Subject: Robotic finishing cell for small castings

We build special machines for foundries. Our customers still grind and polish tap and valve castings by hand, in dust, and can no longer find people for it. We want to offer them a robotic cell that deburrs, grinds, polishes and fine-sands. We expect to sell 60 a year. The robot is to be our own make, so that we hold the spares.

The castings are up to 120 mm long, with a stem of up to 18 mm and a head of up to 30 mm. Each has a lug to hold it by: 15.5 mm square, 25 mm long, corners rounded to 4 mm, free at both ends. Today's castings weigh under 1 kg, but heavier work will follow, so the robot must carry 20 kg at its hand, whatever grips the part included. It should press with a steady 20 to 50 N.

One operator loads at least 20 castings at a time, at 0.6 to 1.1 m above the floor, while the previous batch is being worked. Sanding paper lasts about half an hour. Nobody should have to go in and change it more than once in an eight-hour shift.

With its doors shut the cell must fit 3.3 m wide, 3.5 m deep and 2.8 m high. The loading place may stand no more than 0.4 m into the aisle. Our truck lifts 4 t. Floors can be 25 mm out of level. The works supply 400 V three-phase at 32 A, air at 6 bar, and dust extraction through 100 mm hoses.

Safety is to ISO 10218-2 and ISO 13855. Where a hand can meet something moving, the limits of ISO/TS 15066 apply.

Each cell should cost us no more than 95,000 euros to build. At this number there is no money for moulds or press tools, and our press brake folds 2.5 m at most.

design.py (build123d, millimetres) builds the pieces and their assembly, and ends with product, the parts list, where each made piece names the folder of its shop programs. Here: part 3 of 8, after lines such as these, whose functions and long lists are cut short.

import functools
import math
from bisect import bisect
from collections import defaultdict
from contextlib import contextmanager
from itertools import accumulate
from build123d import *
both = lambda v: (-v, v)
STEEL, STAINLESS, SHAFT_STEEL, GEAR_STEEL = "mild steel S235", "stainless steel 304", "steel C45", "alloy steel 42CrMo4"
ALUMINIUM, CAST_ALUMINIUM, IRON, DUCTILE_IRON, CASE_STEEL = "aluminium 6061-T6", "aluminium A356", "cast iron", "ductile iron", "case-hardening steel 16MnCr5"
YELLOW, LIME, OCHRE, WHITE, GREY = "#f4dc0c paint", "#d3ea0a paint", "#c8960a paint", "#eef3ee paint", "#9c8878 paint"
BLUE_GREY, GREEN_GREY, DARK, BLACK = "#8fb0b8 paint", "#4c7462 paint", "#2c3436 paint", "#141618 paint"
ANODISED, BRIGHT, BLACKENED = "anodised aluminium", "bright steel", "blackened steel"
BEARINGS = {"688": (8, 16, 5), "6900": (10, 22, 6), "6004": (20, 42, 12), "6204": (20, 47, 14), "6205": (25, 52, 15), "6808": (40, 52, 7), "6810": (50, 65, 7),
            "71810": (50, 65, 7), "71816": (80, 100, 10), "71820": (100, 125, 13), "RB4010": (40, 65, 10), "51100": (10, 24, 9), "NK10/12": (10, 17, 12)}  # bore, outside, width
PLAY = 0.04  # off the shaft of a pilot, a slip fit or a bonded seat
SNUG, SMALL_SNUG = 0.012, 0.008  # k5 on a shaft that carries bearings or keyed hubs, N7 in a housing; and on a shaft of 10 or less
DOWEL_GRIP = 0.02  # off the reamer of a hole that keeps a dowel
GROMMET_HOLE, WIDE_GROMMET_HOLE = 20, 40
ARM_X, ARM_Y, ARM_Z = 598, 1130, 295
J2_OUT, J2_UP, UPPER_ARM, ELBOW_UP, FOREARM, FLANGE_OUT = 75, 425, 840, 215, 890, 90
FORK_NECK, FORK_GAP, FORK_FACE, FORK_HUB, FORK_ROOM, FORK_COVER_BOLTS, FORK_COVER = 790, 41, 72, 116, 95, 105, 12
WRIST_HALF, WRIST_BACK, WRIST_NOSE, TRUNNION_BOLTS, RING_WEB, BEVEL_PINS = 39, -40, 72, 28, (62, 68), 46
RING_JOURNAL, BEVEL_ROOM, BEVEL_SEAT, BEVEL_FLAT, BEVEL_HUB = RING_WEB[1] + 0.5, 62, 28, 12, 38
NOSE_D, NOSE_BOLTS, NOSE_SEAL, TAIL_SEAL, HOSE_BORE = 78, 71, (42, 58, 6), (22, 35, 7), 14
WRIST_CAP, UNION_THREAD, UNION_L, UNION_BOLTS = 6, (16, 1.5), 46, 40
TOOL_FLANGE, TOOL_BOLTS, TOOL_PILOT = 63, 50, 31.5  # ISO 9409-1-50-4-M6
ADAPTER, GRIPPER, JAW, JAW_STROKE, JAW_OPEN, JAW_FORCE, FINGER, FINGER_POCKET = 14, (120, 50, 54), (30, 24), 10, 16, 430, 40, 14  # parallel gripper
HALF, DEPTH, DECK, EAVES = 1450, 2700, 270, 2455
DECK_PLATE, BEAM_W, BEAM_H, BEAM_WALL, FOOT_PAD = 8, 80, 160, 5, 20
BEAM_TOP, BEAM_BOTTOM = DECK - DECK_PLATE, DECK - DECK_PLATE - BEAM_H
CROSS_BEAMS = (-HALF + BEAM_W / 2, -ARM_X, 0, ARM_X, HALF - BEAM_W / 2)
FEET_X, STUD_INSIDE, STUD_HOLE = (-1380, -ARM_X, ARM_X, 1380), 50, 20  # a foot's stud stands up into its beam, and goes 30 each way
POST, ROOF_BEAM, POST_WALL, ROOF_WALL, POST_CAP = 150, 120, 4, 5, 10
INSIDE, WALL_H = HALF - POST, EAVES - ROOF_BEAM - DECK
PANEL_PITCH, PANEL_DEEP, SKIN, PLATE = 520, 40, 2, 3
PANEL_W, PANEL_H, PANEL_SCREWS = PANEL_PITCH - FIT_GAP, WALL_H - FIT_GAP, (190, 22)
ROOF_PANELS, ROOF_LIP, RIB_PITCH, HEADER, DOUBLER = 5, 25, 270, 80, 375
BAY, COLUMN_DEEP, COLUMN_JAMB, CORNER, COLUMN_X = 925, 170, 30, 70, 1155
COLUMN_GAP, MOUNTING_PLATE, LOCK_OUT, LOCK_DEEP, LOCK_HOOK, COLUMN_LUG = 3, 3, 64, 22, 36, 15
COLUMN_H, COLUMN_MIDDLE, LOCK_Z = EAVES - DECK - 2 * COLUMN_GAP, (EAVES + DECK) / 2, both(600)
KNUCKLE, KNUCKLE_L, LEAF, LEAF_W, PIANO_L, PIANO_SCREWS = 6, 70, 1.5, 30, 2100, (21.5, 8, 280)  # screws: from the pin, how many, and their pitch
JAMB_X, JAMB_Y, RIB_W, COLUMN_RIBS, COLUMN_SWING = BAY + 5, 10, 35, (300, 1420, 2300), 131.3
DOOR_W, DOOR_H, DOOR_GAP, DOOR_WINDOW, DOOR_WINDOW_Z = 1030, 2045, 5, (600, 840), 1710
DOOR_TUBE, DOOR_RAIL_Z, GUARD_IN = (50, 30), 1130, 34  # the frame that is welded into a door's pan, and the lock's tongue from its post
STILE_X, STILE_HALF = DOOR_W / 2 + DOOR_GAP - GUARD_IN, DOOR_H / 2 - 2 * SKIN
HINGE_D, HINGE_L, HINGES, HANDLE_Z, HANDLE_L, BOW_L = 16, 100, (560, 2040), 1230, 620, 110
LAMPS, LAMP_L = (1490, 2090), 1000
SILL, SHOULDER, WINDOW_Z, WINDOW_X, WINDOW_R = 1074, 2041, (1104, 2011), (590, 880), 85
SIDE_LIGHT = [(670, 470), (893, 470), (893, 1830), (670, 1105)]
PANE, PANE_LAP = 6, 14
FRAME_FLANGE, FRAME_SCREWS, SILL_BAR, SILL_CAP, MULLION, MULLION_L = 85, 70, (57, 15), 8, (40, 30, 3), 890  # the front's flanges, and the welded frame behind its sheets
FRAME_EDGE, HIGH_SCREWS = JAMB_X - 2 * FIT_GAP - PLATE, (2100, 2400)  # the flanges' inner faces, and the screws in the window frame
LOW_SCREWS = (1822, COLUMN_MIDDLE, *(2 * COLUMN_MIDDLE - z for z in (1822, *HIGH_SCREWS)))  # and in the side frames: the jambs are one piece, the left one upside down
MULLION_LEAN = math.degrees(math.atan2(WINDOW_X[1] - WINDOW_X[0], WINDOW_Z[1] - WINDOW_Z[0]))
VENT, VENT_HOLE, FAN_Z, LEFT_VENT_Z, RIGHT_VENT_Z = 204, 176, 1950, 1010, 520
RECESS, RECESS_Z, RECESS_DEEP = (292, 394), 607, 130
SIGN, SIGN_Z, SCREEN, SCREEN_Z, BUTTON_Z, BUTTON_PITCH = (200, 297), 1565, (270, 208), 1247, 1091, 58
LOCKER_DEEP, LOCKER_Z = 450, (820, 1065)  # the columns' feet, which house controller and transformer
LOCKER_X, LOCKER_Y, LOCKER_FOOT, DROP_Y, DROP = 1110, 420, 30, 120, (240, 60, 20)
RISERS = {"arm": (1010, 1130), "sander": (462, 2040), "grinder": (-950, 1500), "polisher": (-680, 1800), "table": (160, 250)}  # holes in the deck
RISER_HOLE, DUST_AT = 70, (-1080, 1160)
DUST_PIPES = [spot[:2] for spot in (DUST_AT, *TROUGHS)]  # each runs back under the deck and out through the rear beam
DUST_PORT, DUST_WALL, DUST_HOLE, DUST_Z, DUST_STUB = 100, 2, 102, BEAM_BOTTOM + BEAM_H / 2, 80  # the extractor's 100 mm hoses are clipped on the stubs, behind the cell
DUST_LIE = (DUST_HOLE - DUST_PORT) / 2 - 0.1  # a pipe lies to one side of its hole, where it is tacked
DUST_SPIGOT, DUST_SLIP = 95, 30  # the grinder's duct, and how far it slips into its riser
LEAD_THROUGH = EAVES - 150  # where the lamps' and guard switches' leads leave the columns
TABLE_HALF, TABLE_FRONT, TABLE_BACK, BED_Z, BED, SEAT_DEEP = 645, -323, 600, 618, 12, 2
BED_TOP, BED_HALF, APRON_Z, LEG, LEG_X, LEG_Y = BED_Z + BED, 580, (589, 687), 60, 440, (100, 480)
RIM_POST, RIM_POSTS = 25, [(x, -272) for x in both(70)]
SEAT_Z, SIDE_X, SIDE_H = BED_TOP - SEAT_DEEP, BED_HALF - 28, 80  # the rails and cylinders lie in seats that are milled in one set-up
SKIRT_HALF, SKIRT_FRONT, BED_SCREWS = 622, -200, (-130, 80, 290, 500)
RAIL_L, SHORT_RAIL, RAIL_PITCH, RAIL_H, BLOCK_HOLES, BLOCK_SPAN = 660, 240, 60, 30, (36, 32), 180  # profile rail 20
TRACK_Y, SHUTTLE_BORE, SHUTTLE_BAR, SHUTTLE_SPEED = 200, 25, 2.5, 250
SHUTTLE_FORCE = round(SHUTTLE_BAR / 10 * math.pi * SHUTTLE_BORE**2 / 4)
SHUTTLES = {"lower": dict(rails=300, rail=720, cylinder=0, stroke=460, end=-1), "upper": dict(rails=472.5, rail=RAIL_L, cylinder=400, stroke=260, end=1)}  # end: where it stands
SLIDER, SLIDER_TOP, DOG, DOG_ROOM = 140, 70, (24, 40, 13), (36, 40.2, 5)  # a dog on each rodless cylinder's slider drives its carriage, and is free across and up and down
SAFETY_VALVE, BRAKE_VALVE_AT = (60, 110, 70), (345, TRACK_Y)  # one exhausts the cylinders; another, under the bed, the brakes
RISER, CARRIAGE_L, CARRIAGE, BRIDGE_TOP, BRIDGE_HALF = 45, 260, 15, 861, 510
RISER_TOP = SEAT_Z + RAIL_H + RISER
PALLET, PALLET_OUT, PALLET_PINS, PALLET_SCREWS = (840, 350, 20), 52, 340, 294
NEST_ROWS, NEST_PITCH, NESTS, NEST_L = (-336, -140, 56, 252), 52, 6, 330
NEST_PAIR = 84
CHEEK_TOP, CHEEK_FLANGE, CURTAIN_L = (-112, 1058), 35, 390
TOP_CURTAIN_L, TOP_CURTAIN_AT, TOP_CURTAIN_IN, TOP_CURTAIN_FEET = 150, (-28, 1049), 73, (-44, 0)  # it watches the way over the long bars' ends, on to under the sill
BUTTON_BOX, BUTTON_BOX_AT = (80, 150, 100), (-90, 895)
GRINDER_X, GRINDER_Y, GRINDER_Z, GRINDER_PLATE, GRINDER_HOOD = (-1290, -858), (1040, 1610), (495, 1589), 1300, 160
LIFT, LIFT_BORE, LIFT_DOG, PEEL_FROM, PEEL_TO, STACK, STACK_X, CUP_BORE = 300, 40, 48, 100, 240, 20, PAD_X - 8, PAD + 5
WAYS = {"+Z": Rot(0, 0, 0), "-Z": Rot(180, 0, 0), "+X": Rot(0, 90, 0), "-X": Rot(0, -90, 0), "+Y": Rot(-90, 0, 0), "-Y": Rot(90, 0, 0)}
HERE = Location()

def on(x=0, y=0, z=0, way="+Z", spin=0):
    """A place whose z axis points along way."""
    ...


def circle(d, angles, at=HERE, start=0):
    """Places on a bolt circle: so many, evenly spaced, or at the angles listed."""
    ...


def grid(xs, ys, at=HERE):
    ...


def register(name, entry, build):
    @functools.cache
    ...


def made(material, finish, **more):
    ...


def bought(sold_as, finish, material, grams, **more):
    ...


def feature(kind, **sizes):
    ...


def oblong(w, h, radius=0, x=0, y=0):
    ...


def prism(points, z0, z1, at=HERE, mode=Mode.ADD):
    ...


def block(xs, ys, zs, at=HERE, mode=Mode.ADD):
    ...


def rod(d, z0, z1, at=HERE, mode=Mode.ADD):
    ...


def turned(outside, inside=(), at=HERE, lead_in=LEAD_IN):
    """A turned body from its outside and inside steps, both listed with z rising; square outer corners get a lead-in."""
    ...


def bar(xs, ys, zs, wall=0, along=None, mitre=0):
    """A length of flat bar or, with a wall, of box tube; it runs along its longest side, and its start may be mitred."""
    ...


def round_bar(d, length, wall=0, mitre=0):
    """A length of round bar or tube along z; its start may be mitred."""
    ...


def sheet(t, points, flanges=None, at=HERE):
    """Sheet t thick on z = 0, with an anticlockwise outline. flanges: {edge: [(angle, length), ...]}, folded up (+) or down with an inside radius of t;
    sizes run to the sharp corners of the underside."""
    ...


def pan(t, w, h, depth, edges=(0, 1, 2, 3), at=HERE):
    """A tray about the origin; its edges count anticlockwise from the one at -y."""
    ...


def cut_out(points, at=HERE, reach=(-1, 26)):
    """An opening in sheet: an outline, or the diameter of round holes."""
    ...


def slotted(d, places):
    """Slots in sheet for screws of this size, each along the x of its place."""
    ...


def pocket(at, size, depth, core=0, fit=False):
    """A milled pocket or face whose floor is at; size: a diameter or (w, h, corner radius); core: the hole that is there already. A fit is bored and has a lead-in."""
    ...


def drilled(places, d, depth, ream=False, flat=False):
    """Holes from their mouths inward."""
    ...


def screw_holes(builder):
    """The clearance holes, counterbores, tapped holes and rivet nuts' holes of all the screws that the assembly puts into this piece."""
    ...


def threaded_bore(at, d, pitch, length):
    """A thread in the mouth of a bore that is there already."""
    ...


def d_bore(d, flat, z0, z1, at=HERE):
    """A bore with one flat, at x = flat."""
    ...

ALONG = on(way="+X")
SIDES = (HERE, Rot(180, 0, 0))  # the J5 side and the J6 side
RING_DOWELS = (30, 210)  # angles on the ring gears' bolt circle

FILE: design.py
@made(SHAFT_STEEL, BRIGHT)
def make_trunnion():
    """Screwed and dowelled between a ring gear and what it turns: the wrist on the J5 side, the idler bevel on the J6 side."""
    with BuildPart() as part:
        turned([(14 - PLAY, WRIST_HALF - 4, WRIST_HALF), (40 + SNUG, WRIST_HALF, FORK_GAP + 10), (43, FORK_GAP + 10, RING_WEB[0]), (14 - PLAY, RING_WEB[0], RING_WEB[0] + 4)])
        drilled(circle(TRUNNION_BOLTS, RING_DOWELS, Pos(0, 0, RING_WEB[0])), 4, RING_WEB[0] - WRIST_HALF, ream=True)
        screw_holes(part)
    return part.part


BEVEL_SET = "spiral bevel gearbox set, 1 to 1, module 3, 20 teeth, 58 N m"
BEVEL_TOE, BEVEL_HEEL = 20, 31.5
BEVEL = [(39.4, BEVEL_TOE), (60, 30.3, BEVEL_HEEL)]


def trunnion_seat(at):
    """The pilot bore and the two dowel holes of a face that a trunnion is screwed to."""
    pocket(at * Pos(0, 0, -5), 14, 5, fit=True)
    drilled(circle(TRUNNION_BOLTS, RING_DOWELS, at), 4 - DOWEL_GRIP, 7, ream=True)


@bought(BEVEL_SET, BRIGHT, "case-hardened steel", 290)
def make_idler_bevel():
    bore, _, width = BEARINGS["6810"]
    with BuildPart() as part:
        turned(BEVEL + [(bore + 3, BEVEL_HEEL, WRIST_HALF - width), (bore + SNUG, WRIST_HALF - width, WRIST_HALF)])
        trunnion_seat(Pos(0, 0, WRIST_HALF))
        screw_holes(part)
    return part.part


@bought(BEVEL_SET, BRIGHT, "case-hardened steel", 300)
def make_flange_bevel():
    with BuildPart() as part:
        turned(BEVEL + [(BEVEL_HUB, BEVEL_HEEL, WRIST_NOSE - 16), (44, WRIST_NOSE - 16, WRIST_NOSE - 10)])
        d_bore(BEVEL_SEAT, BEVEL_FLAT, BEVEL_TOE, BEVEL_PINS - 7)
        rod(BEVEL_SEAT, BEVEL_PINS - 7, WRIST_NOSE - 10, mode=Mode.SUBTRACT)
        drilled(on(0, BEVEL_HUB / 2, BEVEL_PINS, "+Y"), 4, BEVEL_HUB)
    return part.part


WRIST_D = 108
WRIST_GREASE = [on(0, 0, z, way) for z, way in ((WRIST_D / 2, "+Z"), (-WRIST_D / 2, "-Z"))]


@made(ALUMINIUM, DARK)
def make_wrist_housing():
    _, seat, width = BEARINGS["6810"]
    with BuildPart() as part:
        turned([(90, WRIST_BACK), (WRIST_D - 4, -24), (WRIST_D, -8, 12), (100, 30), (84, 46), (NOSE_D, 56, WRIST_NOSE)],
               [(TAIL_SEAL[1], WRIST_BACK, WRIST_BACK + 10), (50, WRIST_BACK + 10, BEVEL_TOE - 2), (BEVEL_ROOM, BEVEL_TOE - 2, WRIST_NOSE - 10), (BEARINGS["RB4010"][1] - SNUG, WRIST_NOSE - 10, WRIST_NOSE)], ALONG)
        for side in SIDES:
            pocket(side * on(8, WRIST_HALF, 0, "+Y"), (112, 90, 12), WRIST_D / 2 - WRIST_HALF)
        trunnion_seat(on(0, WRIST_HALF, 0, "+Y"))
        pocket(on(0, width - WRIST_HALF, 0, "-Y"), seat - SNUG, width, fit=True)
        pocket(on(0, 2 - BEVEL_TOE, 0, "-Y"), BEVEL_ROOM, WRIST_HALF - width - BEVEL_TOE + 2)
        screw_holes(part)
        drilled(WRIST_GREASE, 6, WRIST_D / 2 - 23)
    return part.part


@made(ALUMINIUM, DARK)
def make_wrist_cap():
    with BuildPart() as part:
        sheet(WRIST_CAP, [(-43, -14, 6), (-31, -31, 6), (31, -31, 6), (43, -14, 6), (43, 14, 6), (31, 31, 6), (-31, 31, 6), (-43, 14, 6)])
        cut_out(TAIL_SEAL[0] + 2)
        screw_holes(part)
    return part.part


UNION_UNIT = "rotary union 32, two air passages for 6 and 4 mm hose, with a slip ring of 4 x 2 A"


@bought(UNION_UNIT, BLACK, "aluminium", 110)
def make_union_body():
    with BuildPart() as part:
        turned([(UNION_BOLTS + 8, WRIST_CAP, WRIST_CAP + 7), (32, WRIST_CAP + 7, UNION_L)], [(12.1, WRIST_CAP, 14), (16.2, 14, 30), (12.1, 30, UNION_L)])
        screw_holes(part)
    return part.part

@bought(UNION_UNIT, "stainless steel", "stainless steel", 70, threads=[{"male": True, "d": UNION_THREAD[0], "pitch": UNION_THREAD[1], "from": [0, 0, 0], "to": [0, 0, -10]}])
def make_union_rotor():
    with BuildPart() as part:
        turned([(UNION_THREAD[0], -10, 0), (20, 0, WRIST_CAP - 1), (12, WRIST_CAP - 1, 14.05), (16, 14.05, 29.95), (12, 29.95, UNION_L)])
        with BuildSketch(Plane.XY.offset(UNION_L)):
            RegularPolygon(3, 6, major_radius=False)
        extrude(amount=-6, mode=Mode.SUBTRACT)
    return part.part


@made(ALUMINIUM, DARK)
def make_nose_ring():
    with BuildPart() as part:
        turned([(NOSE_D, WRIST_NOSE, WRIST_NOSE + 7)], [(NOSE_SEAL[1], WRIST_NOSE, WRIST_NOSE + 7)])
        screw_holes(part)
    return part.part


@made(SHAFT_STEEL, BRIGHT)
def make_tool_flange():
    """Its tail runs out through the back of the wrist, so that the hoses inside it never meet the gears."""
    with BuildPart() as part:
        turned([(TAIL_SEAL[0], WRIST_BACK, BEVEL_TOE), (BEVEL_SEAT + SNUG, BEVEL_TOE, WRIST_NOSE - 10), (40 + SNUG, WRIST_NOSE - 10, WRIST_NOSE), (NOSE_SEAL[0], WRIST_NOSE, FLANGE_OUT - 9), (TOOL_FLANGE, FLANGE_OUT - 9, FLANGE_OUT)],
               [(HOSE_BORE, WRIST_BACK, FLANGE_OUT - 5), (TOOL_PILOT, FLANGE_OUT - 5, FLANGE_OUT)])
        pocket(on(BEVEL_FLAT, 0, BEVEL_TOE + 8, "+X"), (24, 24, 3.5), BEVEL_SEAT / 2 - BEVEL_FLAT + 0.2)
        drilled([on(0, y, BEVEL_PINS, way) for y, way in zip(both(BEVEL_SEAT / 2), ("-Y", "+Y"))], 4, 4.5)
        drilled(on(TOOL_BOLTS / 2, 0, FLANGE_OUT), 6 - DOWEL_GRIP, 9, ream=True)
        threaded_bore(on(z=WRIST_BACK, way="-Z"), *UNION_THREAD, 12)
        screw_holes(part)
    return part.part


@made(ALUMINIUM, BLACK)
def make_gripper_adapter():
    with BuildPart() as part:
        turned([(TOOL_PILOT - PLAY, -4, 0), (86, 0, ADAPTER)], [(HOSE_BORE, -4, ADAPTER)])
        drilled(on(TOOL_BOLTS / 2, 0, ADAPTER), 6.2, ADAPTER)
        screw_holes(part)
    return part.part


GRIPPER_UNIT = f"air cylinder parallel gripper 100, {JAW_STROKE} mm and {JAW_FORCE} N a jaw at 6 bar, with jaw switches"


@bought(GRIPPER_UNIT, DARK, "aluminium", 760)
def make_gripper_body():
    (w, h, tall), outer = GRIPPER, JAW_OPEN + JAW[0]
    with BuildPart() as part:
        prism(oblong(w, h, 4), 0, tall)
        block(both(17), both(39), (0, 8))
        for side in (HERE, Rot(0, 0, 180)):  # a T-slot for each jaw
            block((JAW_OPEN - JAW_STROKE, outer), both(JAW[1] / 2 - 1.95), (tall - 6, tall), side, Mode.SUBTRACT)
            block((JAW_OPEN - JAW_STROKE, outer), both(JAW[1] / 2 + 3.05), (tall - 16, tall - 6), side, Mode.SUBTRACT)
        rod(HOSE_BORE - 2, 0, 12, mode=Mode.SUBTRACT)  # air ports
        screw_holes(part)
    return part.part


@bought(GRIPPER_UNIT, BRIGHT, "hardened steel", 100)
def make_gripper_jaw():
    tall = GRIPPER[2]
    with BuildPart() as part:
        block((0, JAW[0]), both(JAW[1] / 2 - 2), (tall - 7, tall + 2))
        block((0, JAW[0]), both(JAW[1] / 2 + 3), (tall - 15.95, tall - 6.05))
        screw_holes(part)
    return part.part


@made(ALUMINIUM, DARK)
def make_finger():
    with BuildPart() as part:
        bar((0, JAW[0]), both(JAW[1] / 2), (0, FINGER))
        pocket(on(4, 0, FINGER - FINGER_POCKET, "-X"), (16, 16, 3.5), 4)  # shuts the part's square boss in on all sides, so that no load hangs on friction
        screw_holes(part)
    return part.part


# ---------------------------------------------------------------- base

def pipe_holes(xs):
    """Through both walls of a beam that runs along x."""
    drilled([on(x, y, BEAM_H / 2 + DUST_LIE, way) for x in xs for y, way in zip(both(BEAM_W / 2), ("-Y", "+Y"))], DUST_HOLE, BEAM_WALL)


def long_beam(pipes=()):
    with BuildPart() as part:
        bar(both(HALF), both(BEAM_W / 2), (0, BEAM_H), BEAM_WALL)
        drilled([on(x, way="-Z") for x in FEET_X], STUD_HOLE, BEAM_WALL)
        if pipes:
            pipe_holes(pipes)
    return part.part


@made(STEEL, DARK)
def make_long_beam():
    return long_beam()


@made(STEEL, DARK)
def make_rear_beam():
    return long_beam([x for x, _ in DUST_PIPES])


@made(STEEL, DARK)
def make_cross_beam():
    with BuildPart() as part:
        bar(both(BEAM_W / 2), both(DEPTH / 2 - BEAM_W), (0, BEAM_H), BEAM_WALL)
        drilled(on(way="-Z"), STUD_HOLE, BEAM_WALL)
    return part.part


def short_beam(x0, x1, pierced=False):
    """Lies between two cross beams, under the arm's foot or the polisher's posts."""
    with BuildPart() as part:
        bar((x0 + BEAM_W / 2, x1 - BEAM_W / 2), both(BEAM_W / 2), (0, BEAM_H), BEAM_WALL)
        if pierced:
            pipe_holes([x for x, _ in DUST_PIPES if x0 < x < x1])
    return part.part


@made(STEEL, DARK)
def make_float_bearer():
    return short_beam(*CROSS_BEAMS[1:3], pierced=True)


@made(STEEL, DARK)
def make_inner_bearer():
    return short_beam(*CROSS_BEAMS[2:4])


@made(STEEL, DARK)
def make_outer_bearer():
    return short_beam(*CROSS_BEAMS[3:5])


@made(STEEL, DARK)
def make_foot_pad():
    with BuildPart() as part:
        bar(both(40), both(30), (-FOOT_PAD, 0))
        screw_holes(part)
    return part.part


@bought("levelling foot M16 x 110, base 80, 800 kg, with lock nut", "zinc steel", "steel", 570, threads=[{"male": True, "d": 16, "pitch": 2, "from": [0, 0, 0], "to": [0, 0, -STUD_INSIDE]}])
def make_levelling_foot():
    floor = BEAM_BOTTOM - FOOT_PAD
    with BuildPart() as part:
        turned([(16, -STUD_INSIDE, floor - 22), (26, floor - 22), (80, floor - 8, floor)])
        with BuildSketch():
            RegularPolygon(12, 6, major_radius=False)
        extrude(amount=13)
    return part.part


def deck(side):
    with BuildPart() as part:
        sheet(DECK_PLATE, oblong(HALF, DEPTH))
        for y, deep in ((DROP_Y, DROP[1]), (LOCKER_Y, 120)):  # cables drop from column and locker into the base
            cut_out(oblong(DROP[0], deep, DROP[2], side * (LOCKER_X - HALF / 2), y - DEPTH / 2))
        for x, y in (spot for spot in RISERS.values() if spot[0] * side > 0):  # and rise to arm, table and tools
            cut_out(RISER_HOLE, Pos(x - side * HALF / 2, y - DEPTH / 2))
        for x, y in (spot for spot in DUST_PIPES if spot[0] * side > 0):
            cut_out(DUST_HOLE, Pos(x - side * HALF / 2, y - DEPTH / 2 + DUST_LIE))
        screw_holes(part)
    return part.part


@made(STEEL, DARK)
def make_left_deck():
    return deck(-1)


@made(STEEL, DARK)
def make_right_deck():
    return deck(1)


@bought(f"rubber edge trim for {DECK_PLATE} mm plate, 570 long", "black rubber", "rubber EPDM", 35)
def make_edge_trim():
    grown = lambda by: oblong(DROP[0] + 2 * by, DROP[1] + 2 * by, DROP[2] + by)
    with BuildPart() as part:
        for by, z0, z1 in ((1, -2, 0), (0, 0, DECK_PLATE), (3, DECK_PLATE, DECK_PLATE + 2)):
            prism(grown(by), z0, z1)
        prism(grown(-3), -2, DECK_PLATE + 2, mode=Mode.SUBTRACT)
    return part.part


def dust_tube(length):
    with BuildPart() as part:
        round_bar(DUST_PORT, length, DUST_WALL, mitre=45)
    return part.part


def dust_pipe(k):
    return dust_tube(DEPTH + DUST_STUB - DUST_PIPES[k][1])


@made(STEEL, DARK)
def make_belt_pipe():
    return dust_pipe(1)


@made(STEEL, DARK)
def make_wheel_pipe():
    return dust_pipe(2)


@made(STEEL, DARK)
def make_pad_pipe():
    return dust_pipe(3)


@made(STEEL, DARK)
def make_dust_riser():
    """Turns a pipe up, and ends flush with the deck."""
    return dust_tube(DECK - DUST_Z)


@made(STEEL, DARK)
def make_dust_duct():
    """Leads from the belt grinder's casing into its riser."""
    with BuildPart() as part:
        round_bar(DUST_SPIGOT, GRINDER_Z[0] - PLATE - DECK + DUST_SLIP, DUST_WALL)
    return part.part


@made(STEEL, DARK)
def make_arm_plate():
    with BuildPart() as part:
        sheet(ARM_Z - DECK, oblong(420, 420, 20))
        screw_holes(part)
    return part.part


# ---------------------------------------------------------------- frame, walls, doors and roof

def post():
    with BuildPart() as part:
        bar(both(POST / 2), both(POST / 2), (0, WALL_H - POST_CAP), POST_WALL)
    return part.part


@made(STEEL, WHITE)
def make_post():
    return post()


@made(STEEL, LIME, folder="post")
def make_corner_post():
    return post()


@made(STEEL, WHITE)
def make_post_cap():
    with BuildPart() as part:
        sheet(POST_CAP, oblong(POST, POST, 2 * POST_WALL))
        screw_holes(part)
    return part.part


@made(STEEL, LIME)
def make_post_doubler():
    with BuildPart() as part:
        sheet(PLATE, oblong(POST - 20, DOUBLER, 3))
    return part.part


@made(STEEL, WHITE)
def make_beam_cleat():
    with BuildPart() as part:
        sheet(PLATE, oblong(120, ROOF_BEAM - 16, 3))
        screw_holes(part)
    return part.part


@made(STEEL, WHITE)
def make_side_roof_beam():
    with BuildPart() as part:
        bar(both(POST / 2), both((DEPTH - COLUMN_DEEP) / 2), (0, ROOF_BEAM), ROOF_WALL)
        screw_holes(part)
    return part.part


@made(STEEL, WHITE)
def make_cross_roof_beam():
    with BuildPart() as part:
        bar(both(INSIDE), both(POST / 2), (0, ROOF_BEAM), ROOF_WALL)
        screw_holes(part)
    return part.part


@made(STEEL, WHITE)
def make_roof_rib():
    with BuildPart() as part:
        bar(both(INSIDE), both(20), (0, 40), 3)
    return part.part


def panel_screws(end):
    """Where the heads bear on a wall panel's foot (-1) or top (1)."""
    return [on(x, end * (PANEL_H / 2 - SKIN), PANEL_SCREWS[1], "-Y" if end > 0 else "+Y") for x in both(PANEL_SCREWS[0])]


@made(STEEL, WHITE)
def make_wall_panel():
    with BuildPart() as part:
        pan(SKIN, PANEL_W, PANEL_H, PANEL_DEEP)
        slotted(5, panel_screws(-1) + panel_screws(1))
    return part.part


@made(STEEL, WHITE)
def make_panel_header():
    with BuildPart() as part:
        sheet(SKIN, oblong(PANEL_W - 2 * SKIN, HEADER - 2 * SKIN))
    return part.part


@made(STEEL, WHITE)
def make_wall_rib():
    with BuildPart() as part:
        bar(both(15), both(PANEL_H / 2 - 3 * SKIN), (0, 30), SKIN)
    return part.part


@made(STEEL, WHITE)
def make_roof_panel():
    with BuildPart() as part:
        pan(SKIN, HALF, DEPTH / ROOF_PANELS, ROOF_LIP)
        screw_holes(part)
    return part.part


@made(STEEL, WHITE)
def make_door():
    with BuildPart() as part:
        pan(SKIN, DOOR_W, DOOR_H, PANEL_DEEP)
        cut_out(oblong(*DOOR_WINDOW, 30, 0, DOOR_WINDOW_Z - DECK - WALL_H / 2), reach=(-1, 3))
        screw_holes(part)
    return part.part


@made(STEEL, WHITE)
def make_door_stile():
    with BuildPart() as part:
        bar(both(DOOR_TUBE[0] / 2), both(STILE_HALF), (0, DOOR_TUBE[1]), SKIN)
        screw_holes(part)
    return part.part


@made(STEEL, WHITE)
def make_door_rail():
    with BuildPart() as part:
        bar(both(STILE_X - DOOR_TUBE[0] / 2), both(DOOR_TUBE[0] / 2), (0, DOOR_TUBE[1]), SKIN)
    return part.part


def pane(points):
    with BuildPart() as part:
        prism(points, 0, PANE)
    feature("routed", points=points, t=PANE)
    return part.part


@made("PC", "clear")
def make_door_pane():
    return pane(oblong(*(size + 2 * PANE_LAP for size in DOOR_WINDOW), 40))


@made(STEEL, WHITE)
def make_door_stop():
    with BuildPart() as part:
        bar(both(20), both(12.5), (0, 120))
        screw_holes(part)
    return part.part


HINGE_UNIT = f"weld-on hinge {HINGE_L} x {HINGE_D}, brass washer"


@bought(HINGE_UNIT, BLACK, "mild steel S235", 90)
def make_hinge_pin_half():
    with BuildPart() as part:
        turned([(8, -HINGE_L / 2), (HINGE_D, 6 - HINGE_L / 2, 0), (9, 0, 30)])
        block((3, 24), both(HINGE_D / 2), (6 - HINGE_L / 2, -0.5))
    return part.part


@bought(HINGE_UNIT, BLACK, "mild steel S235", 70)
def make_hinge_socket_half():
    with BuildPart() as part:
        turned([(HINGE_D, 0, HINGE_L / 2 - 6), (8, HINGE_L / 2)], [(9.1, 0, 32), (0, 32), (0, HINGE_L / 2)])
        block((6.5, 24), both(HINGE_D / 2), (0.5, HINGE_L / 2 - 6))
    return part.part


def bow_handle(length, height, d):
    with BuildPart() as part:
        with BuildLine():
            FilletPolyline((0, -length / 2, 0), (0, -length / 2, height), (0, length / 2, height), (0, length / 2, 0), radius=d)
        with BuildSketch(Pos(0, -length / 2)):
            Circle(d / 2)
        sweep()
        screw_holes(part)
    return part.part


@bought(f"tubular handle {HANDLE_L} x 28, tapped M6", "black plastic", "aluminium", 480)
def make_door_handle():
    return bow_handle(HANDLE_L, 70, 28)


@bought(f"bow handle {BOW_L} x 12, tapped M5", "black plastic", "aluminium", 55)
def make_bow_handle():
    return bow_handle(BOW_L, 36, 12)


@bought("weld-on bow handle 160 x 10", GREEN_GREY, "mild steel S235", 120)
def make_hood_handle():
    return bow_handle(160, 24, 10)


@bought("guard lock, coded, two channels, 24 V, spring-locked, holds 2000 N, with escape release", "red plastic", "PA6", 260)
def make_guard_switch():
    with BuildPart() as part:
        prism(oblong(40, 120, 3), 0, 20)
        block(both(20), both(13), (6, 12), mode=Mode.SUBTRACT)  # takes the tongue from either side
        screw_holes(part)
    return part.part


GUARD_REACH, GUARD_FOOT = PANEL_DEEP - SKIN - DOOR_TUBE[1], 4  # from the door's stile to its lock


@bought("coded tongue actuator for a guard lock", "red plastic", "PA6", 60)
def make_guard_actuator():
    with BuildPart() as part:
        prism(oblong(18, 88, 3), 0, GUARD_FOOT)
        prism(oblong(18, 44, 3), GUARD_FOOT, GUARD_REACH)
        block(both(1.5), both(12), (GUARD_REACH, GUARD_REACH + 14))
        screw_holes(part)
    return part.part


@bought("enclosed main switch, 3 poles, 400 V 32 A, lockable, with two glands", "#e8c010 plastic", "PC", 650)
def make_main_switch():
    with BuildPart() as part:
        prism(oblong(100, 140, 8), 0, 85)
        prism(oblong(40, 176, 4), 0, 4)
        rod(48, 85, 92)
        prism(oblong(14, 56, 5), 92, 116)
        screw_holes(part)
    return part.part


@made(STEEL, LIME)
def make_switch_pad():
    with BuildPart() as part:
        bar(both(30), both(95), (0, 10))
        screw_holes(part)
    return part.part


@bought("earth stud M6, weld-on, with nut, washers and ring terminal", "zinc steel", "mild steel S235", 14)
def make_earth_stud():
    with BuildPart() as part:
        turned([(14, 0, 6), (11, 6, 11), (6, 11, 18)])
        block(both(3), (-20, 0), (3, 6))
    return part.part


@bought(f"LED tube lamp {LAMP_L}, IP67, 24 V 30 W, with steel brackets", "#ffffff plastic", "PC", 1100)
def make_tube_lamp():
    with BuildPart() as part:
        rod(60, -LAMP_L / 2 + 10, LAMP_L / 2 - 10, on(0, 0, 48, "+X"))
        for x in both(LAMP_L / 2 - 25):
            block((x - 10, x + 10), both(34), (0, 48))
            rod(68, x - 25, x + 25, on(0, 0, 48, "+X"))
        screw_holes(part)
    return part.part


# ---------------------------------------------------------------- the front; sheets here have x across, y up from the deck and z toward the viewer

def column(side):
    x0, x1 = sorted(side * (x - COLUMN_X) for x in (JAMB_X + 1, HALF - CORNER))
    sheet(SKIN, oblong(x1 - x0, COLUMN_H, 0, (x0 + x1) / 2, COLUMN_MIDDLE - DECK))
    for z in (FAN_Z, RIGHT_VENT_Z if side > 0 else LEFT_VENT_Z):
        cut_out(oblong(VENT_HOLE + 1, VENT_HOLE + 1, 3, 0, z - DECK), reach=(-1, 3))


@made(STEEL, GREY, inside=WHITE)
def make_left_column():
    with BuildPart() as part:
        column(-1)
        cut_out(oblong(*(size - 2 * SKIN for size in RECESS), 3, 0, RECESS_Z - DECK), reach=(-1, 3))
        screw_holes(part)
    return part.part


@made(STEEL, GREY, inside=WHITE)
def make_right_column():
    with BuildPart() as part:
        column(1)
        cut_out(oblong(SCREEN[0] - 33, SCREEN[1] - 33, 3, 0, SCREEN_Z - DECK), reach=(-1, 3))
        cut_out(22.3, grid([k * BUTTON_PITCH for k in range(-2, 3)], [BUTTON_Z - DECK]), reach=(-1, 3))
        screw_holes(part)
    return part.part


@made(STEEL, GREY, inside=WHITE)
def make_column_corner():
    """Its x runs forward along the side wall, and its z into the column."""
    with BuildPart() as part:
        sheet(SKIN, oblong(COLUMN_DEEP - CORNER, COLUMN_H, 0, (COLUMN_DEEP - CORNER) / 2, 0), {1: [(45, (2 * CORNER - SKIN) / math.sqrt(2))]})
        cut_out(22.3, grid([LOCK_OUT], LOCK_Z), (-1, 3))
    return part.part


@made(STEEL, WHITE)
def make_column_rib():
    """Lies along a door's front, corner and side wall, and shuts against the post."""
    start = JAMB_X + COLUMN_JAMB + 10 - HALF
    outer, inner = ([(start, wide), (-CORNER - wide * (math.sqrt(2) - 1), wide, round_by), (-wide, CORNER + wide * (math.sqrt(2) - 1), round_by), (-wide, COLUMN_DEEP)] for wide, round_by in ((SKIN, SKIN), (SKIN + RIB_W, 20)))
    with BuildPart() as part:
        sheet(PLATE, outer + inner[::-1])
    return part.part


PIANO_UNIT = f"piano hinge {2 * LEAF_W} x {LEAF}, {PIANO_L} long, plain steel, one leaf drilled and one to weld"


def piano_leaf(at=HERE):
    """Every second knuckle, and the leaf that leaves them along x."""
    thickness = (KNUCKLE / 2 - LEAF, KNUCKLE / 2)
    block((KNUCKLE / 2 + LEAF, LEAF_W), thickness, both(PIANO_L / 2), at)
    for z in range(-PIANO_L // 2, PIANO_L // 2, 2 * KNUCKLE_L):
        knuckle = (z + 0.1, z + KNUCKLE_L - 0.1)
        rod(KNUCKLE, *knuckle, at)
        block((0, LEAF_W), thickness, knuckle, at)


@bought(PIANO_UNIT, GREY, "mild steel S235", 1050)
def make_fixed_leaf():
    with BuildPart() as part:
        piano_leaf(on(way="-Z", spin=-90))
        rod(KNUCKLE - 2 * LEAF, *both(PIANO_L / 2))  # the pin
        screw_holes(part)
    return part.part


@bought(PIANO_UNIT, GREY, "mild steel S235", 900)
def make_moving_leaf():
    with BuildPart() as part:
        piano_leaf()
        rod(KNUCKLE - 2 * LEAF + 0.1, *both(PIANO_L / 2), mode=Mode.SUBTRACT)
    return part.part


@made(STEEL, WHITE)
def make_jamb():
    with BuildPart() as part:
        bar(both(COLUMN_JAMB / 2), (JAMB_Y, COLUMN_DEEP), both((EAVES - DECK) / 2), SKIN)
        screw_holes(part)
    return part.part


@made(STEEL, WHITE)
def make_column_lug():
    """Carries the pin that a lock's cam hooks over."""
    with BuildPart() as part:
        bar((0, LOCK_OUT - LOCK_HOOK + 14), both(15), (0, COLUMN_LUG))
        screw_holes(part)
    return part.part


@made(STEEL, WHITE)
def make_mounting_plate():
    with BuildPart() as part:
        middle = COLUMN_MIDDLE
        sheet(MOUNTING_PLATE, oblong(INSIDE - BAY, EAVES - DECK))
        cut_out(oblong(160, 120, 20, 0, 450 - middle))  # the column's air passes through the locker, in here
        cut_out(oblong(90, 150, 20, 105, 960 - middle))  # and out here
        cut_out(WIDE_GROMMET_HOLE, Pos(0, LEAD_THROUGH - middle))
        screw_holes(part)
    return part.part


def locker(side):
    """Its x runs back from the column and its y up; back and top fold toward the side wall, and the foot toward the bay."""
    low, high = (z - DECK for z in LOCKER_Z)
    fold, wide, foot = 90 * side, INSIDE - BAY - SKIN * (side < 0) - 2 * SKIN, SKIN * (side > 0)
    with BuildPart() as part:
        sheet(SKIN, [(0, foot), (LOCKER_DEEP, foot), (LOCKER_DEEP, low), (0, high)], {0: [(-fold, LOCKER_FOOT + SKIN - foot)], 1: [(fold, wide)], 2: [(fold, wide)]})
        screw_holes(part)
    return part.part


@made(STEEL, WHITE)
def make_left_locker():
    return locker(-1)


@made(STEEL, WHITE)
def make_right_locker():
    return locker(1)


@made(STEEL, WHITE)
def make_locker_side():
    """Shuts a locker's outer side, so that only the column's filtered air gets in."""
    low, high = (z - DECK for z in LOCKER_Z)
    with BuildPart() as part:
        sheet(SKIN, [(0, 0), (LOCKER_DEEP + SKIN, 0), (LOCKER_DEEP + SKIN, low + SKIN), (0, high + 1.5 * SKIN)])
    return part.part


def window_outline(lap=0):
    (low, high), (narrow, wide) = WINDOW_Z, WINDOW_X
    return [(sx * (x + lap), z - DECK + sz * lap, WINDOW_R + lap) for sx, x, z, sz in ((-1, narrow, low, -1), (1, narrow, low, -1), (1, wide, high, 1), (-1, wide, high, 1))]


SILL_HALF = TABLE_HALF - 18


def frame_screws(side, heights):
    """Where the heads bear on a flange of the front."""
    return [on(side * FRAME_EDGE, z - DECK, PLATE - FRAME_SCREWS, "-X" if side > 0 else "+X", 90) for z in heights]


@made(STEEL, GREY)
def make_window_frame():
    edge = FRAME_EDGE
    with BuildPart() as part:
        sheet(PLATE, [(-SILL_HALF, SILL - DECK), (SILL_HALF, SILL - DECK), (edge, SHOULDER - DECK), (edge, EAVES - DECK), (-edge, EAVES - DECK), (-edge, SHOULDER - DECK)],
              {2: [(-90, FRAME_FLANGE)], 4: [(-90, FRAME_FLANGE)]})
        cut_out(window_outline(), reach=(-1, 4))
        slotted(6, frame_screws(-1, HIGH_SCREWS) + frame_screws(1, HIGH_SCREWS))
    return part.part


@made("PC", "clear")
def make_window_pane():
    return pane(window_outline(PANE_LAP))


@made(STEEL, GREY)
def make_sill_bar():
    with BuildPart() as part:
        bar(both(TABLE_HALF + 3), (0, SILL_BAR[0]), (0, SILL_BAR[1]))
        screw_holes(part)
    return part.part


@made(STEEL, DARK)
def make_mullion():
    """Lies behind the seam between window frame and side frame, and is welded to both."""
    w, deep, wall = MULLION
    with BuildPart() as part:
        bar(both(w / 2), both(deep / 2), (0, MULLION_L), wall, mitre=MULLION_LEAN)
    return part.part


def side_frame(side):
    edge, top = FRAME_EDGE, SHOULDER - DECK - 60
    points = [(TABLE_HALF + 1, 0), (edge, 0), (edge, top), (edge - PLATE - 12, top), (SILL_HALF + 3, SILL - DECK + 3), (TABLE_HALF + 1, SILL - DECK + 3)]
    with BuildPart() as part:
        sheet(PLATE, [(side * x, y) for x, y in points][::side], {1 if side > 0 else 3: [(-90, FRAME_FLANGE)]})
        cut_out([(side * x, z - DECK, 3) for x, z in SIDE_LIGHT][::side], reach=(-1, 4))
        slotted(6, frame_screws(side, LOW_SCREWS))
    return part.part


@made(STEEL, GREY, inside=WHITE)
def make_left_side_frame():
    return side_frame(-1)


@made(STEEL, GREY, inside=WHITE)
def make_right_side_frame():
    return side_frame(1)


@made("PC", "clear")
def make_side_pane():
    return pane([(x + dx * PANE_LAP, z - DECK + dz * PANE_LAP, 6) for (x, z), (dx, dz) in zip(SIDE_LIGHT, ((-1, -1), (1, -1), (1, 5), (-1, 0.2)))])


def filter_vent(depth, proud):
    with BuildPart() as part:
        prism(oblong(VENT, VENT, 5), 0, proud)
        prism(oblong(VENT_HOLE, VENT_HOLE, 4), -depth, 0)
        add([Solid.make_box(VENT - 24, 6, proud - 3, Plane((12 - VENT / 2, 12 * k - 3, 3))) for k in range(-7, 8)], mode=Mode.SUBTRACT)  # louvres
        add([Solid.make_box(VENT_HOLE - 12, 6, depth + 3, Plane((6 - VENT_HOLE / 2, 12 * k - 3, -depth))) for k in range(-6, 7)], mode=Mode.SUBTRACT)
        screw_holes(part)
    return part.part


@bought("filter fan 204 x 204, 24 V 15 W, 100 m3/h, with brass bushes M4", "black plastic", "ABS", 900)
def make_filter_fan():
    return filter_vent(70, 20)


@bought("louvred filter vent 204 x 204, with brass bushes M4", "#8c7664 plastic", "ABS", 280)
def make_louvred_vent():
    return filter_vent(22, 12)


@made("aluminium 5052-H32", "#b8a878 paint")
def make_warning_plate():
    with BuildPart() as part:
        sheet(1, oblong(*SIGN, 4))
    return part.part


TOUCH_UNIT = "touch panel 10 inch, 24 V 10 W, Ethernet, with brass bushes M4"


@bought(TOUCH_UNIT, "black plastic", "ABS", 1000)
def make_touch_panel():
    w, h = SCREEN
    with BuildPart() as part:
        prism(oblong(w, h, 8), 0, 10)
        prism(oblong(w - 34, h - 34, 4), -36, 0)
        block(both(109.5), both(63.5), (8, 10), Pos(0, 2), Mode.SUBTRACT)
        screw_holes(part)
    return part.part


@bought(TOUCH_UNIT, "#50e8f0 plastic", "glass", 140)
def make_touch_screen():
    with BuildPart() as part:
        block(both(108), both(62), (8, 9.8), Pos(0, 2))
    return part.part


BUSHING = [{"male": True, "d": 22, "pitch": 1.5, "from": [0, 0, 0], "to": [0, 0, -16]}]


def control(head):
    with BuildPart() as part:
        turned([(20, -52, -16), (22, -16, 0), (29, 0, 7)] + head)
    return part.part


@bought("selector switch 22 mm, 2 NO, 24 V", "black plastic", "PA6", 50, threads=BUSHING)
def make_selector():
    with BuildPart() as part:
        add(control([(23, 7, 11)]))
        prism(oblong(7, 23, 3), 11, 24)
    return part.part


@bought("push button 22 mm, flush, 1 NO, lit 24 V", "yellow plastic", "PA6", 45, threads=BUSHING)
def make_reset_button():
    return control([(23, 7, 11)])


@bought("push button 22 mm, flush, 1 NC, 24 V", "red plastic", "PA6", 45, threads=BUSHING)
def make_stop_button():
    return control([(23, 7, 11)])


@bought("push button 22 mm, flush, 1 NO, lit 24 V, green", "green plastic", "PA6", 45, threads=BUSHING)
def make_start_button():
    return control([(23, 7, 11)])


@bought("emergency stop button 22 mm, 50 mm head, twist release, 2 NC", "red plastic", "PA6", 70, threads=BUSHING)
def make_emergency_stop():
    return control([(20, 7, 18), (50, 18, 27), (42, 33), (24, 36)])


LOCK_UNIT, LOCK_SQUARE, LOCK_STOP = "quarter-turn cabinet lock M22, for a double-bit key, with stops and friction spring", 7, 15


def lock_sector(radius, sweep, top):
    return Rot(0, 0, -LOCK_STOP) * Solid.make_cylinder(radius, top + LOCK_DEEP + 0.05, Plane((0, 0, -LOCK_DEEP - 0.05)), sweep + 2 * LOCK_STOP)


@bought(LOCK_UNIT, BLACK, "zinc", 45, threads=BUSHING)
def make_lock_body():
    with BuildPart() as part:
        turned([(20, -LOCK_DEEP, -16), (22, -16, 0), (28, 0, 5)], [(12.1, -LOCK_DEEP, 0), (18.1, 0, 5)])
        add(lock_sector(8.5, 90, 3 - LOCK_DEEP), mode=Mode.SUBTRACT)
    return part.part


@bought(LOCK_UNIT, "nickel", "zinc", 25)
def make_lock_insert():
    with BuildPart() as part:
        turned([(12, -LOCK_DEEP - 0.05, 0.05), (18, 0.05, 5)], lead_in=0)
        add(lock_sector(8.4, 0, 2.9 - LOCK_DEEP))
        prism(oblong(LOCK_SQUARE, LOCK_SQUARE), -LOCK_DEEP - 3.5, -LOCK_DEEP)
        block(both(6), both(1.5), (1, 5), mode=Mode.SUBTRACT)  # for the key
        screw_holes(part)
    return part.part


@bought(f"hook cam {LOCK_HOOK} for a quarter-turn cabinet lock, square {LOCK_SQUARE}, for an 8 mm pin", "zinc steel", "steel", 30)
def make_lock_cam():
    """The straight finger draws the door in as it closes over the pin."""
    finger = LOCK_HOOK + 4
    with BuildPart() as part:
        prism([(-9, -9, 6), (24, -9, 4), (24, 5, 3), (finger, 5, 3), (finger, -10, 2), (finger + 9, -10, 4), (finger + 9, 16, 10), (-9, 9, 6)], -LOCK_DEEP - 4, -LOCK_DEEP - 0.05)
        prism(oblong(LOCK_SQUARE, LOCK_SQUARE), -LOCK_DEEP - 4, -LOCK_DEEP, mode=Mode.SUBTRACT)
    return part.part


@bought("ring nut M22 x 1.5", "black plastic", "PA6", 3, threads=[{"male": False, "d": 22, "pitch": 1.5, "from": [0, 0, 0], "to": [0, 0, 8]}])
def make_ring_nut():
    with BuildPart() as part:
        turned([(29, 0, 8)], [(22, 0, 8)])
    return part.part


AIR_OUTLET = on(115, RECESS[1] / 2 - SKIN, 46, "+Y")


@made(STEEL, "#5c5048 paint")
def make_air_recess():
    with BuildPart() as part:
        pan(SKIN, *RECESS, RECESS_DEEP)
        cut_out(GROMMET_HOLE, AIR_OUTLET, (-1, 3))
        screw_holes(part)
    return part.part


@bought("air preparation set G1/2: shut-off valve, monitored two-channel dump valve 24 V with soft start, filter regulator with gauge, oiler", "#302c30 plastic", "aluminium", 1500)
def make_air_set():
    with BuildPart() as part:
        block((-60, 100), both(26), (0, 70))
        rod(24, -130, -60, on(0, 0, 42, "+X"))  # inlet
        rod(44, 70, 92, Pos(-36, -14))  # gauge
        for x in (10, 72):
            rod(48, -150, -26, on(x, 0, 42, "+Y"))  # bowls
            rod(12, -168, -150, on(x, 0, 42, "+Y"))
            rod(38, 26, 76, on(x, 0, 42, "+Y"))  # knobs
        screw_holes(part)
    return part.part


def device(w, h, depth):
    """A unit for the mounting plate, with a screw ear above and below."""
    with BuildPart() as part:
        prism(oblong(w, h, 3), 0, depth - 12)
        prism(oblong(w, h - 36, 3), depth - 12, depth)
        prism(oblong(min(w, 40), h + 30, 3), 0, 4)
        screw_holes(part)
    return part.part


# what the right column holds: sold as, size, grams, and the places of the copies
ELECTRICS = {
    "Breaker": ("main breaker 3 poles, 400 V 32 A", (75, 130, 70), 900, [(-110, 760)]),
    "Branch breaker": ("circuit breaker 3 poles, 400 V 10 A, curve D", (54, 90, 70), 340, [(-110, 1800), (0, 1800), (110, 1800), (125, 760)]),
    "Contactor": ("contactor 3 poles, 400 V 40 A, coil 24 V, with mirror contact", (45, 86, 95), 420, [(0, 760), (70, 760)]),
    "Power supply": ("power supply 400 V to 24 V 20 A, 480 W, with input fuses and four fused outputs", (85, 125, 120), 1500, [(-100, 960)]),
    "Safety relay": ("safety relay 24 V, four two-channel inputs, 4 NO at once and 4 NO delayed by 0 to 30 s", (45, 100, 100), 300, [(-25, 960), (25, 960)]),
    "Plc": ("PLC 24 V, 24 inputs, 16 transistor outputs, RS-485 and Ethernet", (170, 100, 80), 520, [(0, 1250)]),
    "Inverter": ("inverter 400 V 2.2 kW 5.5 A, with braking resistor, quick stop and safe torque off", (80, 170, 135), 1400, [(-110, 1600), (0, 1600), (110, 1600)]),
    "Terminal row": ("terminal row, 40 ways, 600 V 32 A, with earth bar", (260, 50, 48), 600, [(0, 570)]),
}
PNEUMATICS = {
    "Valve island": (f"valve island, three 5/3 and three 5/2 solenoid valves 24 V 1 W in two pressure zones, one behind a regulator plate sealed at {SHUTTLE_BAR} bar, with silencers, flow controls and a bus node for 16 inputs and 4 analogue outputs", (200, 110, 80), 1500, [(0, 1300)]),
    "Proportional regulator": ("proportional pressure regulator 0 to 6 bar, 24 V 3 W", (50, 110, 55), 350, [(-90, 1550), (0, 1550), (90, 1550)]),
    "Shuttle safety valve": ("safety exhaust valve G1/4, two channels, monitored, 24 V 2 x 2 W, opens in 12 ms, with soft start and a through port", SAFETY_VALVE, 700, [(115, 1120)]),
}
for unit, (sold_as, size, grams, _) in {**ELECTRICS, **PNEUMATICS}.items():
    register(unit, {"bought": sold_as, "finish": "light grey plastic", "material": "PC-ABS V0", "grams": grams}, functools.partial(device, *size))


def floor_unit(w, depth, height):
    with BuildPart() as part:
        prism(oblong(w, depth, 6), 0, height)
        prism(oblong(w - 60, depth + 50, 6), 0, 4)
        screw_holes(part)
    return part.part


@bought("robot controller: processor, six-axis servo amplifier 230 V 5 kVA, brake outputs, safety board with safe torque off and safe zones, and fieldbus card", "light grey paint", "steel", 40000)
def make_robot_controller():
    return floor_unit(320, 250, 470)


@bought("three-phase transformer 400 V to 230 V, 5 kVA, enclosed", "light grey paint", "steel", 48000)
def make_transformer():
    return floor_unit(320, 250, 340)


# ---------------------------------------------------------------- shuttle table

@made(STEEL, WHITE)
def make_table_leg():
    with BuildPart() as part:
        bar(both(LEG / 2), both(LEG / 2), (0, BED_Z - LEG - DECK), 4)
    return part.part


@made(STEEL, WHITE)
def make_table_bearer():
    with BuildPart() as part:
        bar(both(LEG / 2), (SKIRT_FRONT + 30, TABLE_BACK), (-LEG, 0), 4)
        screw_holes(part)
    return part.part

UPPER_HOSES = SHUTTLES["upper"]["cylinder"] - 52


def port(level, end):
    """Along the table, the middle of an end cap of a shuttle's cylinder."""
    return TRACK_Y + end * ((SHUTTLES[level]["stroke"] + SLIDER) / 2 + 20)


@made(STEEL, WHITE)
def make_table_bed():
    with BuildPart() as part:
        sheet(BED, [(-BED_HALF, TABLE_FRONT + 12), (BED_HALF, TABLE_FRONT + 12), (BED_HALF, TABLE_BACK), (-BED_HALF, TABLE_BACK)])
        for x in both(150):
            cut_out(oblong(160, 660, 30, x, TRACK_Y))  # lets the swarf fall
        cut_out(GROMMET_HOLE, [Pos(UPPER_HOSES, port("upper", end)) for end in (-1, 1)])
        for shuttle in SHUTTLES.values():
            for x in both(shuttle["rails"]):  # a rail lies against its seat's inner wall
                pocket(Pos(x + math.copysign(2, x), TRACK_Y, BED - SEAT_DEEP), (24, shuttle["rail"] + 16, 8), SEAT_DEEP)
            pocket(Pos(shuttle["cylinder"], TRACK_Y, BED - SEAT_DEEP), (60, shuttle["stroke"] + SLIDER + 140, 8), SEAT_DEEP)
        screw_holes(part)
    return part.part


@made(STEEL, WHITE)
def make_front_bar():
    with BuildPart() as part:
        bar(both(TABLE_HALF - SKIN), (0, 25), (-25, 0))
        screw_holes(part)
    return part.part


@made(STEEL, WHITE)
def make_table_side():
    with BuildPart() as part:
        bar(both(25), (TABLE_FRONT + 23, TABLE_BACK), (0, SIDE_H), 5)
        screw_holes(part)
    return part.part


@made(STEEL, WHITE)
def make_rear_bar():
    with BuildPart() as part:
        bar(both(TABLE_HALF + 15), (0, 40), (0, 40), 3)
    return part.part


@made(STEEL, WHITE)
def make_table_rim():
    with BuildPart() as part:
        half = [(BED_HALF, TABLE_FRONT + 23, 4), (BED_HALF, TABLE_BACK, 4), (520, TABLE_BACK, 4), (520, -245, 6)]
        sheet(6, half + [(-x, y, r) for x, y, r in half[::-1]])
        screw_holes(part)
    return part.part


@made(STEEL, "#4c5420 paint")
def make_table_post():
    with BuildPart() as part:
        bar(both(LEG / 2), both(LEG / 2), (0, SILL - DECK - SILL_CAP), 5)
        screw_holes(part)
    return part.part


@made(STEEL, "#4c5420 paint")
def make_sill_cap():
    with BuildPart() as part:
        sheet(SILL_CAP, oblong(LEG, LEG, 10))
        screw_holes(part)
    return part.part


@made(STEEL, GREY)
def make_pedestal():
    height, legs = APRON_Z[0] - BEAM_BOTTOM - 1, [(45, 42 * math.sqrt(2)), (45, -SKIRT_FRONT - 42)]
    with BuildPart() as part:
        sheet(SKIN, oblong(2 * SKIRT_HALF - 84, height, 0, 0, height / 2), {1: legs, 3: legs})
    return part.part


@made(STEEL, OCHRE)
def make_apron():
    low, high = APRON_Z
    with BuildPart() as part:
        sheet(SKIN, oblong(2 * (TABLE_HALF - CHEEK_FLANGE) - 2, high - low, 0, 0, (high + low) / 2), {2: [(-90, 19)]})
        screw_holes(part)
    return part.part


def cheek(side):
    """Its x runs back, its y up, and the flanges fold toward the table's middle."""
    fold, (low, high) = -90 * side, APRON_Z
    inset = SKIN if side > 0 else 0
    points = [(TABLE_FRONT + inset, low), (-inset, low), (-inset, SILL - 30), (-12, SILL - 30), (-12, SILL - 3 - inset), (CHEEK_TOP[0], CHEEK_TOP[1] - inset), (TABLE_FRONT + inset, high)]
    with BuildPart() as part:
        sheet(SKIN, points, {5: [(fold, CHEEK_FLANGE - inset)], 6: [(fold, CHEEK_FLANGE - inset)], 1: [(fold, 58 - inset)], 4: [(fold, 78 - inset)]})
        if side > 0:
            cut_out(GROMMET_HOLE, Pos(*BUTTON_BOX_AT), (-1, 3))
        screw_holes(part)
    return part.part


@made(STEEL, OCHRE)
def make_left_cheek():
    return cheek(-1)


@made(STEEL, OCHRE)
def make_right_cheek():
    return cheek(1)


@bought(f"safety light curtain bar {CURTAIN_L}, type 4, 14 mm resolution, 24 V, two outputs, with brackets", "#d0480c paint", "aluminium", 520)
def make_light_curtain():
    with BuildPart() as part:
        prism(oblong(28, 30, 4), -CURTAIN_L / 2, CURTAIN_L / 2)
        for z in both(CURTAIN_L / 2 - 40):
            block((0, CHEEK_FLANGE + 14), both(8), (z - 10, z + 10))
        screw_holes(part)
    return part.part


@bought(f"slim safety light curtain bar {TOP_CURTAIN_L}, type 4, 14 mm resolution, cascaded, with brackets", WHITE, "aluminium", 130)
def make_top_curtain():
    with BuildPart() as part:
        prism(oblong(18, 18, 2), -TOP_CURTAIN_L / 2, TOP_CURTAIN_L / 2)
        for z in TOP_CURTAIN_FEET:
            block(both(6), (0, TOP_CURTAIN_IN), (z - 7, z + 7))
        screw_holes(part)
    return part.part


@bought("control box with a mushroom button, 2 NO, lit 24 V, tapped M5", "#7c7030 paint", "aluminium", 650)
def make_button_box():
    """The operator presses it when a pallet is loaded: it resets the curtain's relay, and the shuttles change places."""
    w, h, out = BUTTON_BOX
    with BuildPart() as part:
        prism([(0, -h / 2), (out, -h / 2, 25), (out, h / 2 - 95, 15), (30, h / 2, 10), (0, h / 2)], -w / 2, w / 2, Plane(origin=(0, 0, 0), x_dir=(0, 0, 1), z_dir=(-1, 0, 0)).location)
        turned([(22, -6, 10), (40, 10, 18), (30, 24)], at=Pos(0, h / 2 - 47, (out + 30) / 2) * Rot(-math.degrees(math.atan2(out - 30, 95)), 0, 0))
        rod(30, 0, 6, mode=Mode.SUBTRACT)  # the lead's way
        screw_holes(part)
    return part.part


def rail(length):
    with BuildPart() as part:
        half = [(10, 0), (10, 6), (7.3, 9), (7.3, 11), (10, 14), (10, 17.5)]
        prism(half + [(-x, y) for x, y in half[::-1]], -length / 2, length / 2, WAYS["-Y"])
        screw_holes(part)
    return part.part


def rail_block():
    with BuildPart() as part:
        block(both(22), both(38.75), (4.6, RAIL_H))
        half = [(10.05, 0), (10.05, 6.05), (7.35, 9.05), (7.35, 10.95), (10.05, 13.95), (10.05, 17.55)]
        prism(half + [(-x, y) for x, y in half[::-1]], -40, 40, WAYS["-Y"], Mode.SUBTRACT)
        screw_holes(part)
    return part.part


RAIL_UNIT = "profile rail and carriage 20, standard, 17.8 kN"


@bought(RAIL_UNIT, "ground steel", "bearing steel", 1460)
def make_rail():
    return rail(RAIL_L)


@bought(RAIL_UNIT, "ground steel", "bearing steel", 1590)
def make_long_rail():
    return rail(SHUTTLES["lower"]["rail"])


@bought(RAIL_UNIT, "ground steel", "bearing steel", 530)
def make_short_rail():
    return rail(SHORT_RAIL)


@bought(RAIL_UNIT, "ground steel", "bearing steel", 300)
def make_rail_block():
    return rail_block()


SHUTTLE_UNIT = (f"rodless air cylinder {SHUTTLE_BORE}, stroke {SHUTTLES['lower']['stroke']} or {SHUTTLES['upper']['stroke']}, cushioned, with position switches "
                f"and a spring-applied brake of 320 N that is fed through an end cap, {SHUTTLE_FORCE} N at {SHUTTLE_BAR} bar")
LIFT_UNIT = f"rodless air cylinder {LIFT_BORE} x {LIFT}, cushioned, with position switches, 754 N at 6 bar, with a spring-applied brake of 900 N and two more switches at {PEEL_FROM} and {PEEL_TO}"


def rodless_barrel(bore, stroke):
    run = (stroke + SLIDER) / 2
    with BuildPart() as part:
        block(both(28), both(run), (0, 58))
        for y in both(run + 20):
            block(both(28), (y - 20, y + 20), (0, SLIDER_TOP))
        block(both(20), both(run + 60), (0, 8))
        block(both(6.1), both(run), (36, 58), mode=Mode.SUBTRACT)
        rod(bore, -run, run, on(0, 0, 29, "+Y"), Mode.SUBTRACT)
        screw_holes(part)
    return part.part


def rodless_slider(bore):
    with BuildPart() as part:
        block(both(28), both(SLIDER / 2), (58.1, SLIDER_TOP))
        block(both(6), both(SLIDER / 2 - 4), (36, 59))
        rod(bore - 0.1, -SLIDER / 2 + 2, SLIDER / 2 - 2, on(0, 0, 29, "+Y"))
        screw_holes(part)
    return part.part


@bought(SHUTTLE_UNIT, BLACK, "aluminium", 3300)
def make_lower_barrel():
    return rodless_barrel(SHUTTLE_BORE, SHUTTLES["lower"]["stroke"])


@bought(SHUTTLE_UNIT, ANODISED, "aluminium", 900)
def make_shuttle_slider():
    return rodless_slider(SHUTTLE_BORE)


@bought(SHUTTLE_UNIT, BLACK, "aluminium", 2400)
def make_upper_barrel():
    return rodless_barrel(SHUTTLE_BORE, SHUTTLES["upper"]["stroke"])


@bought(LIFT_UNIT, BLACK, "aluminium", 3200)
def make_lift_barrel():
    return rodless_barrel(LIFT_BORE, LIFT)


@bought(LIFT_UNIT, ANODISED, "aluminium", 1100)
def make_lift_slider():
    return rodless_slider(LIFT_BORE)


@made(SHAFT_STEEL, BLACKENED)
def make_drive_dog():
    w, length, high = DOG
    with BuildPart() as part:
        bar(both(w / 2), both(length / 2), (0, high), along="X")
        screw_holes(part)
    return part.part


def dog_pocket(x, y):
    """In a carriage's underside; it clears the dog's top by 2."""
    deep = SLIDER_TOP + DOG[2] + 2 - RAIL_H - RISER
    pocket(on(x, y, deep, "-Z"), DOG_ROOM, deep)


@made(ALUMINIUM, BLACK)
def make_rim_post():
    with BuildPart() as part:
        bar(both(RIM_POST / 2), both(RIM_POST / 2), (0, SIDE_H))
        screw_holes(part)
    return part.part


@made(ALUMINIUM, BLACK)
def make_stop_block():
    """It stands astride its rail."""
    with BuildPart() as part:
        bar(both(30), both(10), (0, 68))
        pocket(on(0, 0, 17, "-Z"), (22, 36, 6), 17)
        screw_holes(part)
    return part.part


@bought("rubber buffer 20 x 15, stud M6", "black rubber", "rubber NR", 14, threads=[{"male": True, "d": 6, "pitch": 1, "from": [0, 0, 0], "to": [0, 0, -10]}])
def make_buffer():
    with BuildPart() as part:
        turned([(6, -10, 0), (20, 0, 15)])
    return part.part


@made(ALUMINIUM, ANODISED)
def make_riser():
    with BuildPart() as part:
        bar(both(RISER / 2), both(CARRIAGE_L / 2), (0, RISER))
        screw_holes(part)
    return part.part


def carriage_plate(half, driven=False):
    with BuildPart() as part:
        bar(both(half), both(CARRIAGE_L / 2), (0, CARRIAGE))
        if driven:
            dog_pocket(0, 0)
        drilled(grid(both(PALLET_PINS), [70], Pos(0, 0, CARRIAGE)), 12 - DOWEL_GRIP, CARRIAGE, ream=True)
        screw_holes(part)
    return part.part


@made(ALUMINIUM, BLACK)
def make_carriage_plate():
    return carriage_plate(366, driven=True)


@made(ALUMINIUM, ANODISED)
def make_bridge_top():
    return carriage_plate(BRIDGE_HALF)


@made(ALUMINIUM, ANODISED)
def make_bridge_leg():
    with BuildPart() as part:
        bar((0, CARRIAGE), both(CARRIAGE_L / 2), (0, BRIDGE_TOP - CARRIAGE - RISER_TOP + RISER - 5))
        screw_holes(part)
    return part.part


@made(STEEL, "zinc steel")
def make_driver_plate():
    with BuildPart() as part:
        sheet(5, oblong(126, 100, 6, 32))
        cut_out(oblong(DOG_ROOM[0], DOG[1] + 0.5, DOG_ROOM[2]))
        screw_holes(part)
    return part.part


@made(ALUMINIUM, "#f0f2ee paint")
def make_pallet():
    w, h, t = PALLET
    with BuildPart() as part:
        bar(both(w / 2), both(h / 2), (0, t))
        for x in NEST_ROWS[1:]:
            pocket(Pos(x - (NEST_ROWS[1] - NEST_ROWS[0] - NEST_PAIR) / 2, 0, t - 8), (36, h + 40, 12), 8)  # between the pairs of rows
        drilled(Pos(-PALLET_PINS, 70 - PALLET_OUT, t), 12.05, t, ream=True)
        pocket(on(PALLET_PINS, 70 - PALLET_OUT, 17, "-Z"), (16, 12.1, 6), 17)  # a slot for the second dowel takes up what their distance strays
        screw_holes(part)
    return part.part


NEST_AT = [NEST_PITCH * (k - (NESTS - 1) / 2) for k in range(NESTS)]


@made("acetal (POM)", "white plastic")
def make_stem_nest():
    with BuildPart() as part:
        bar(both(12), both(NEST_L / 2), (0, 28))
        for y in NEST_AT:
            pocket(Pos(0, y, 18), (44, 20, 5), 10)
        screw_holes(part)
    return part.part
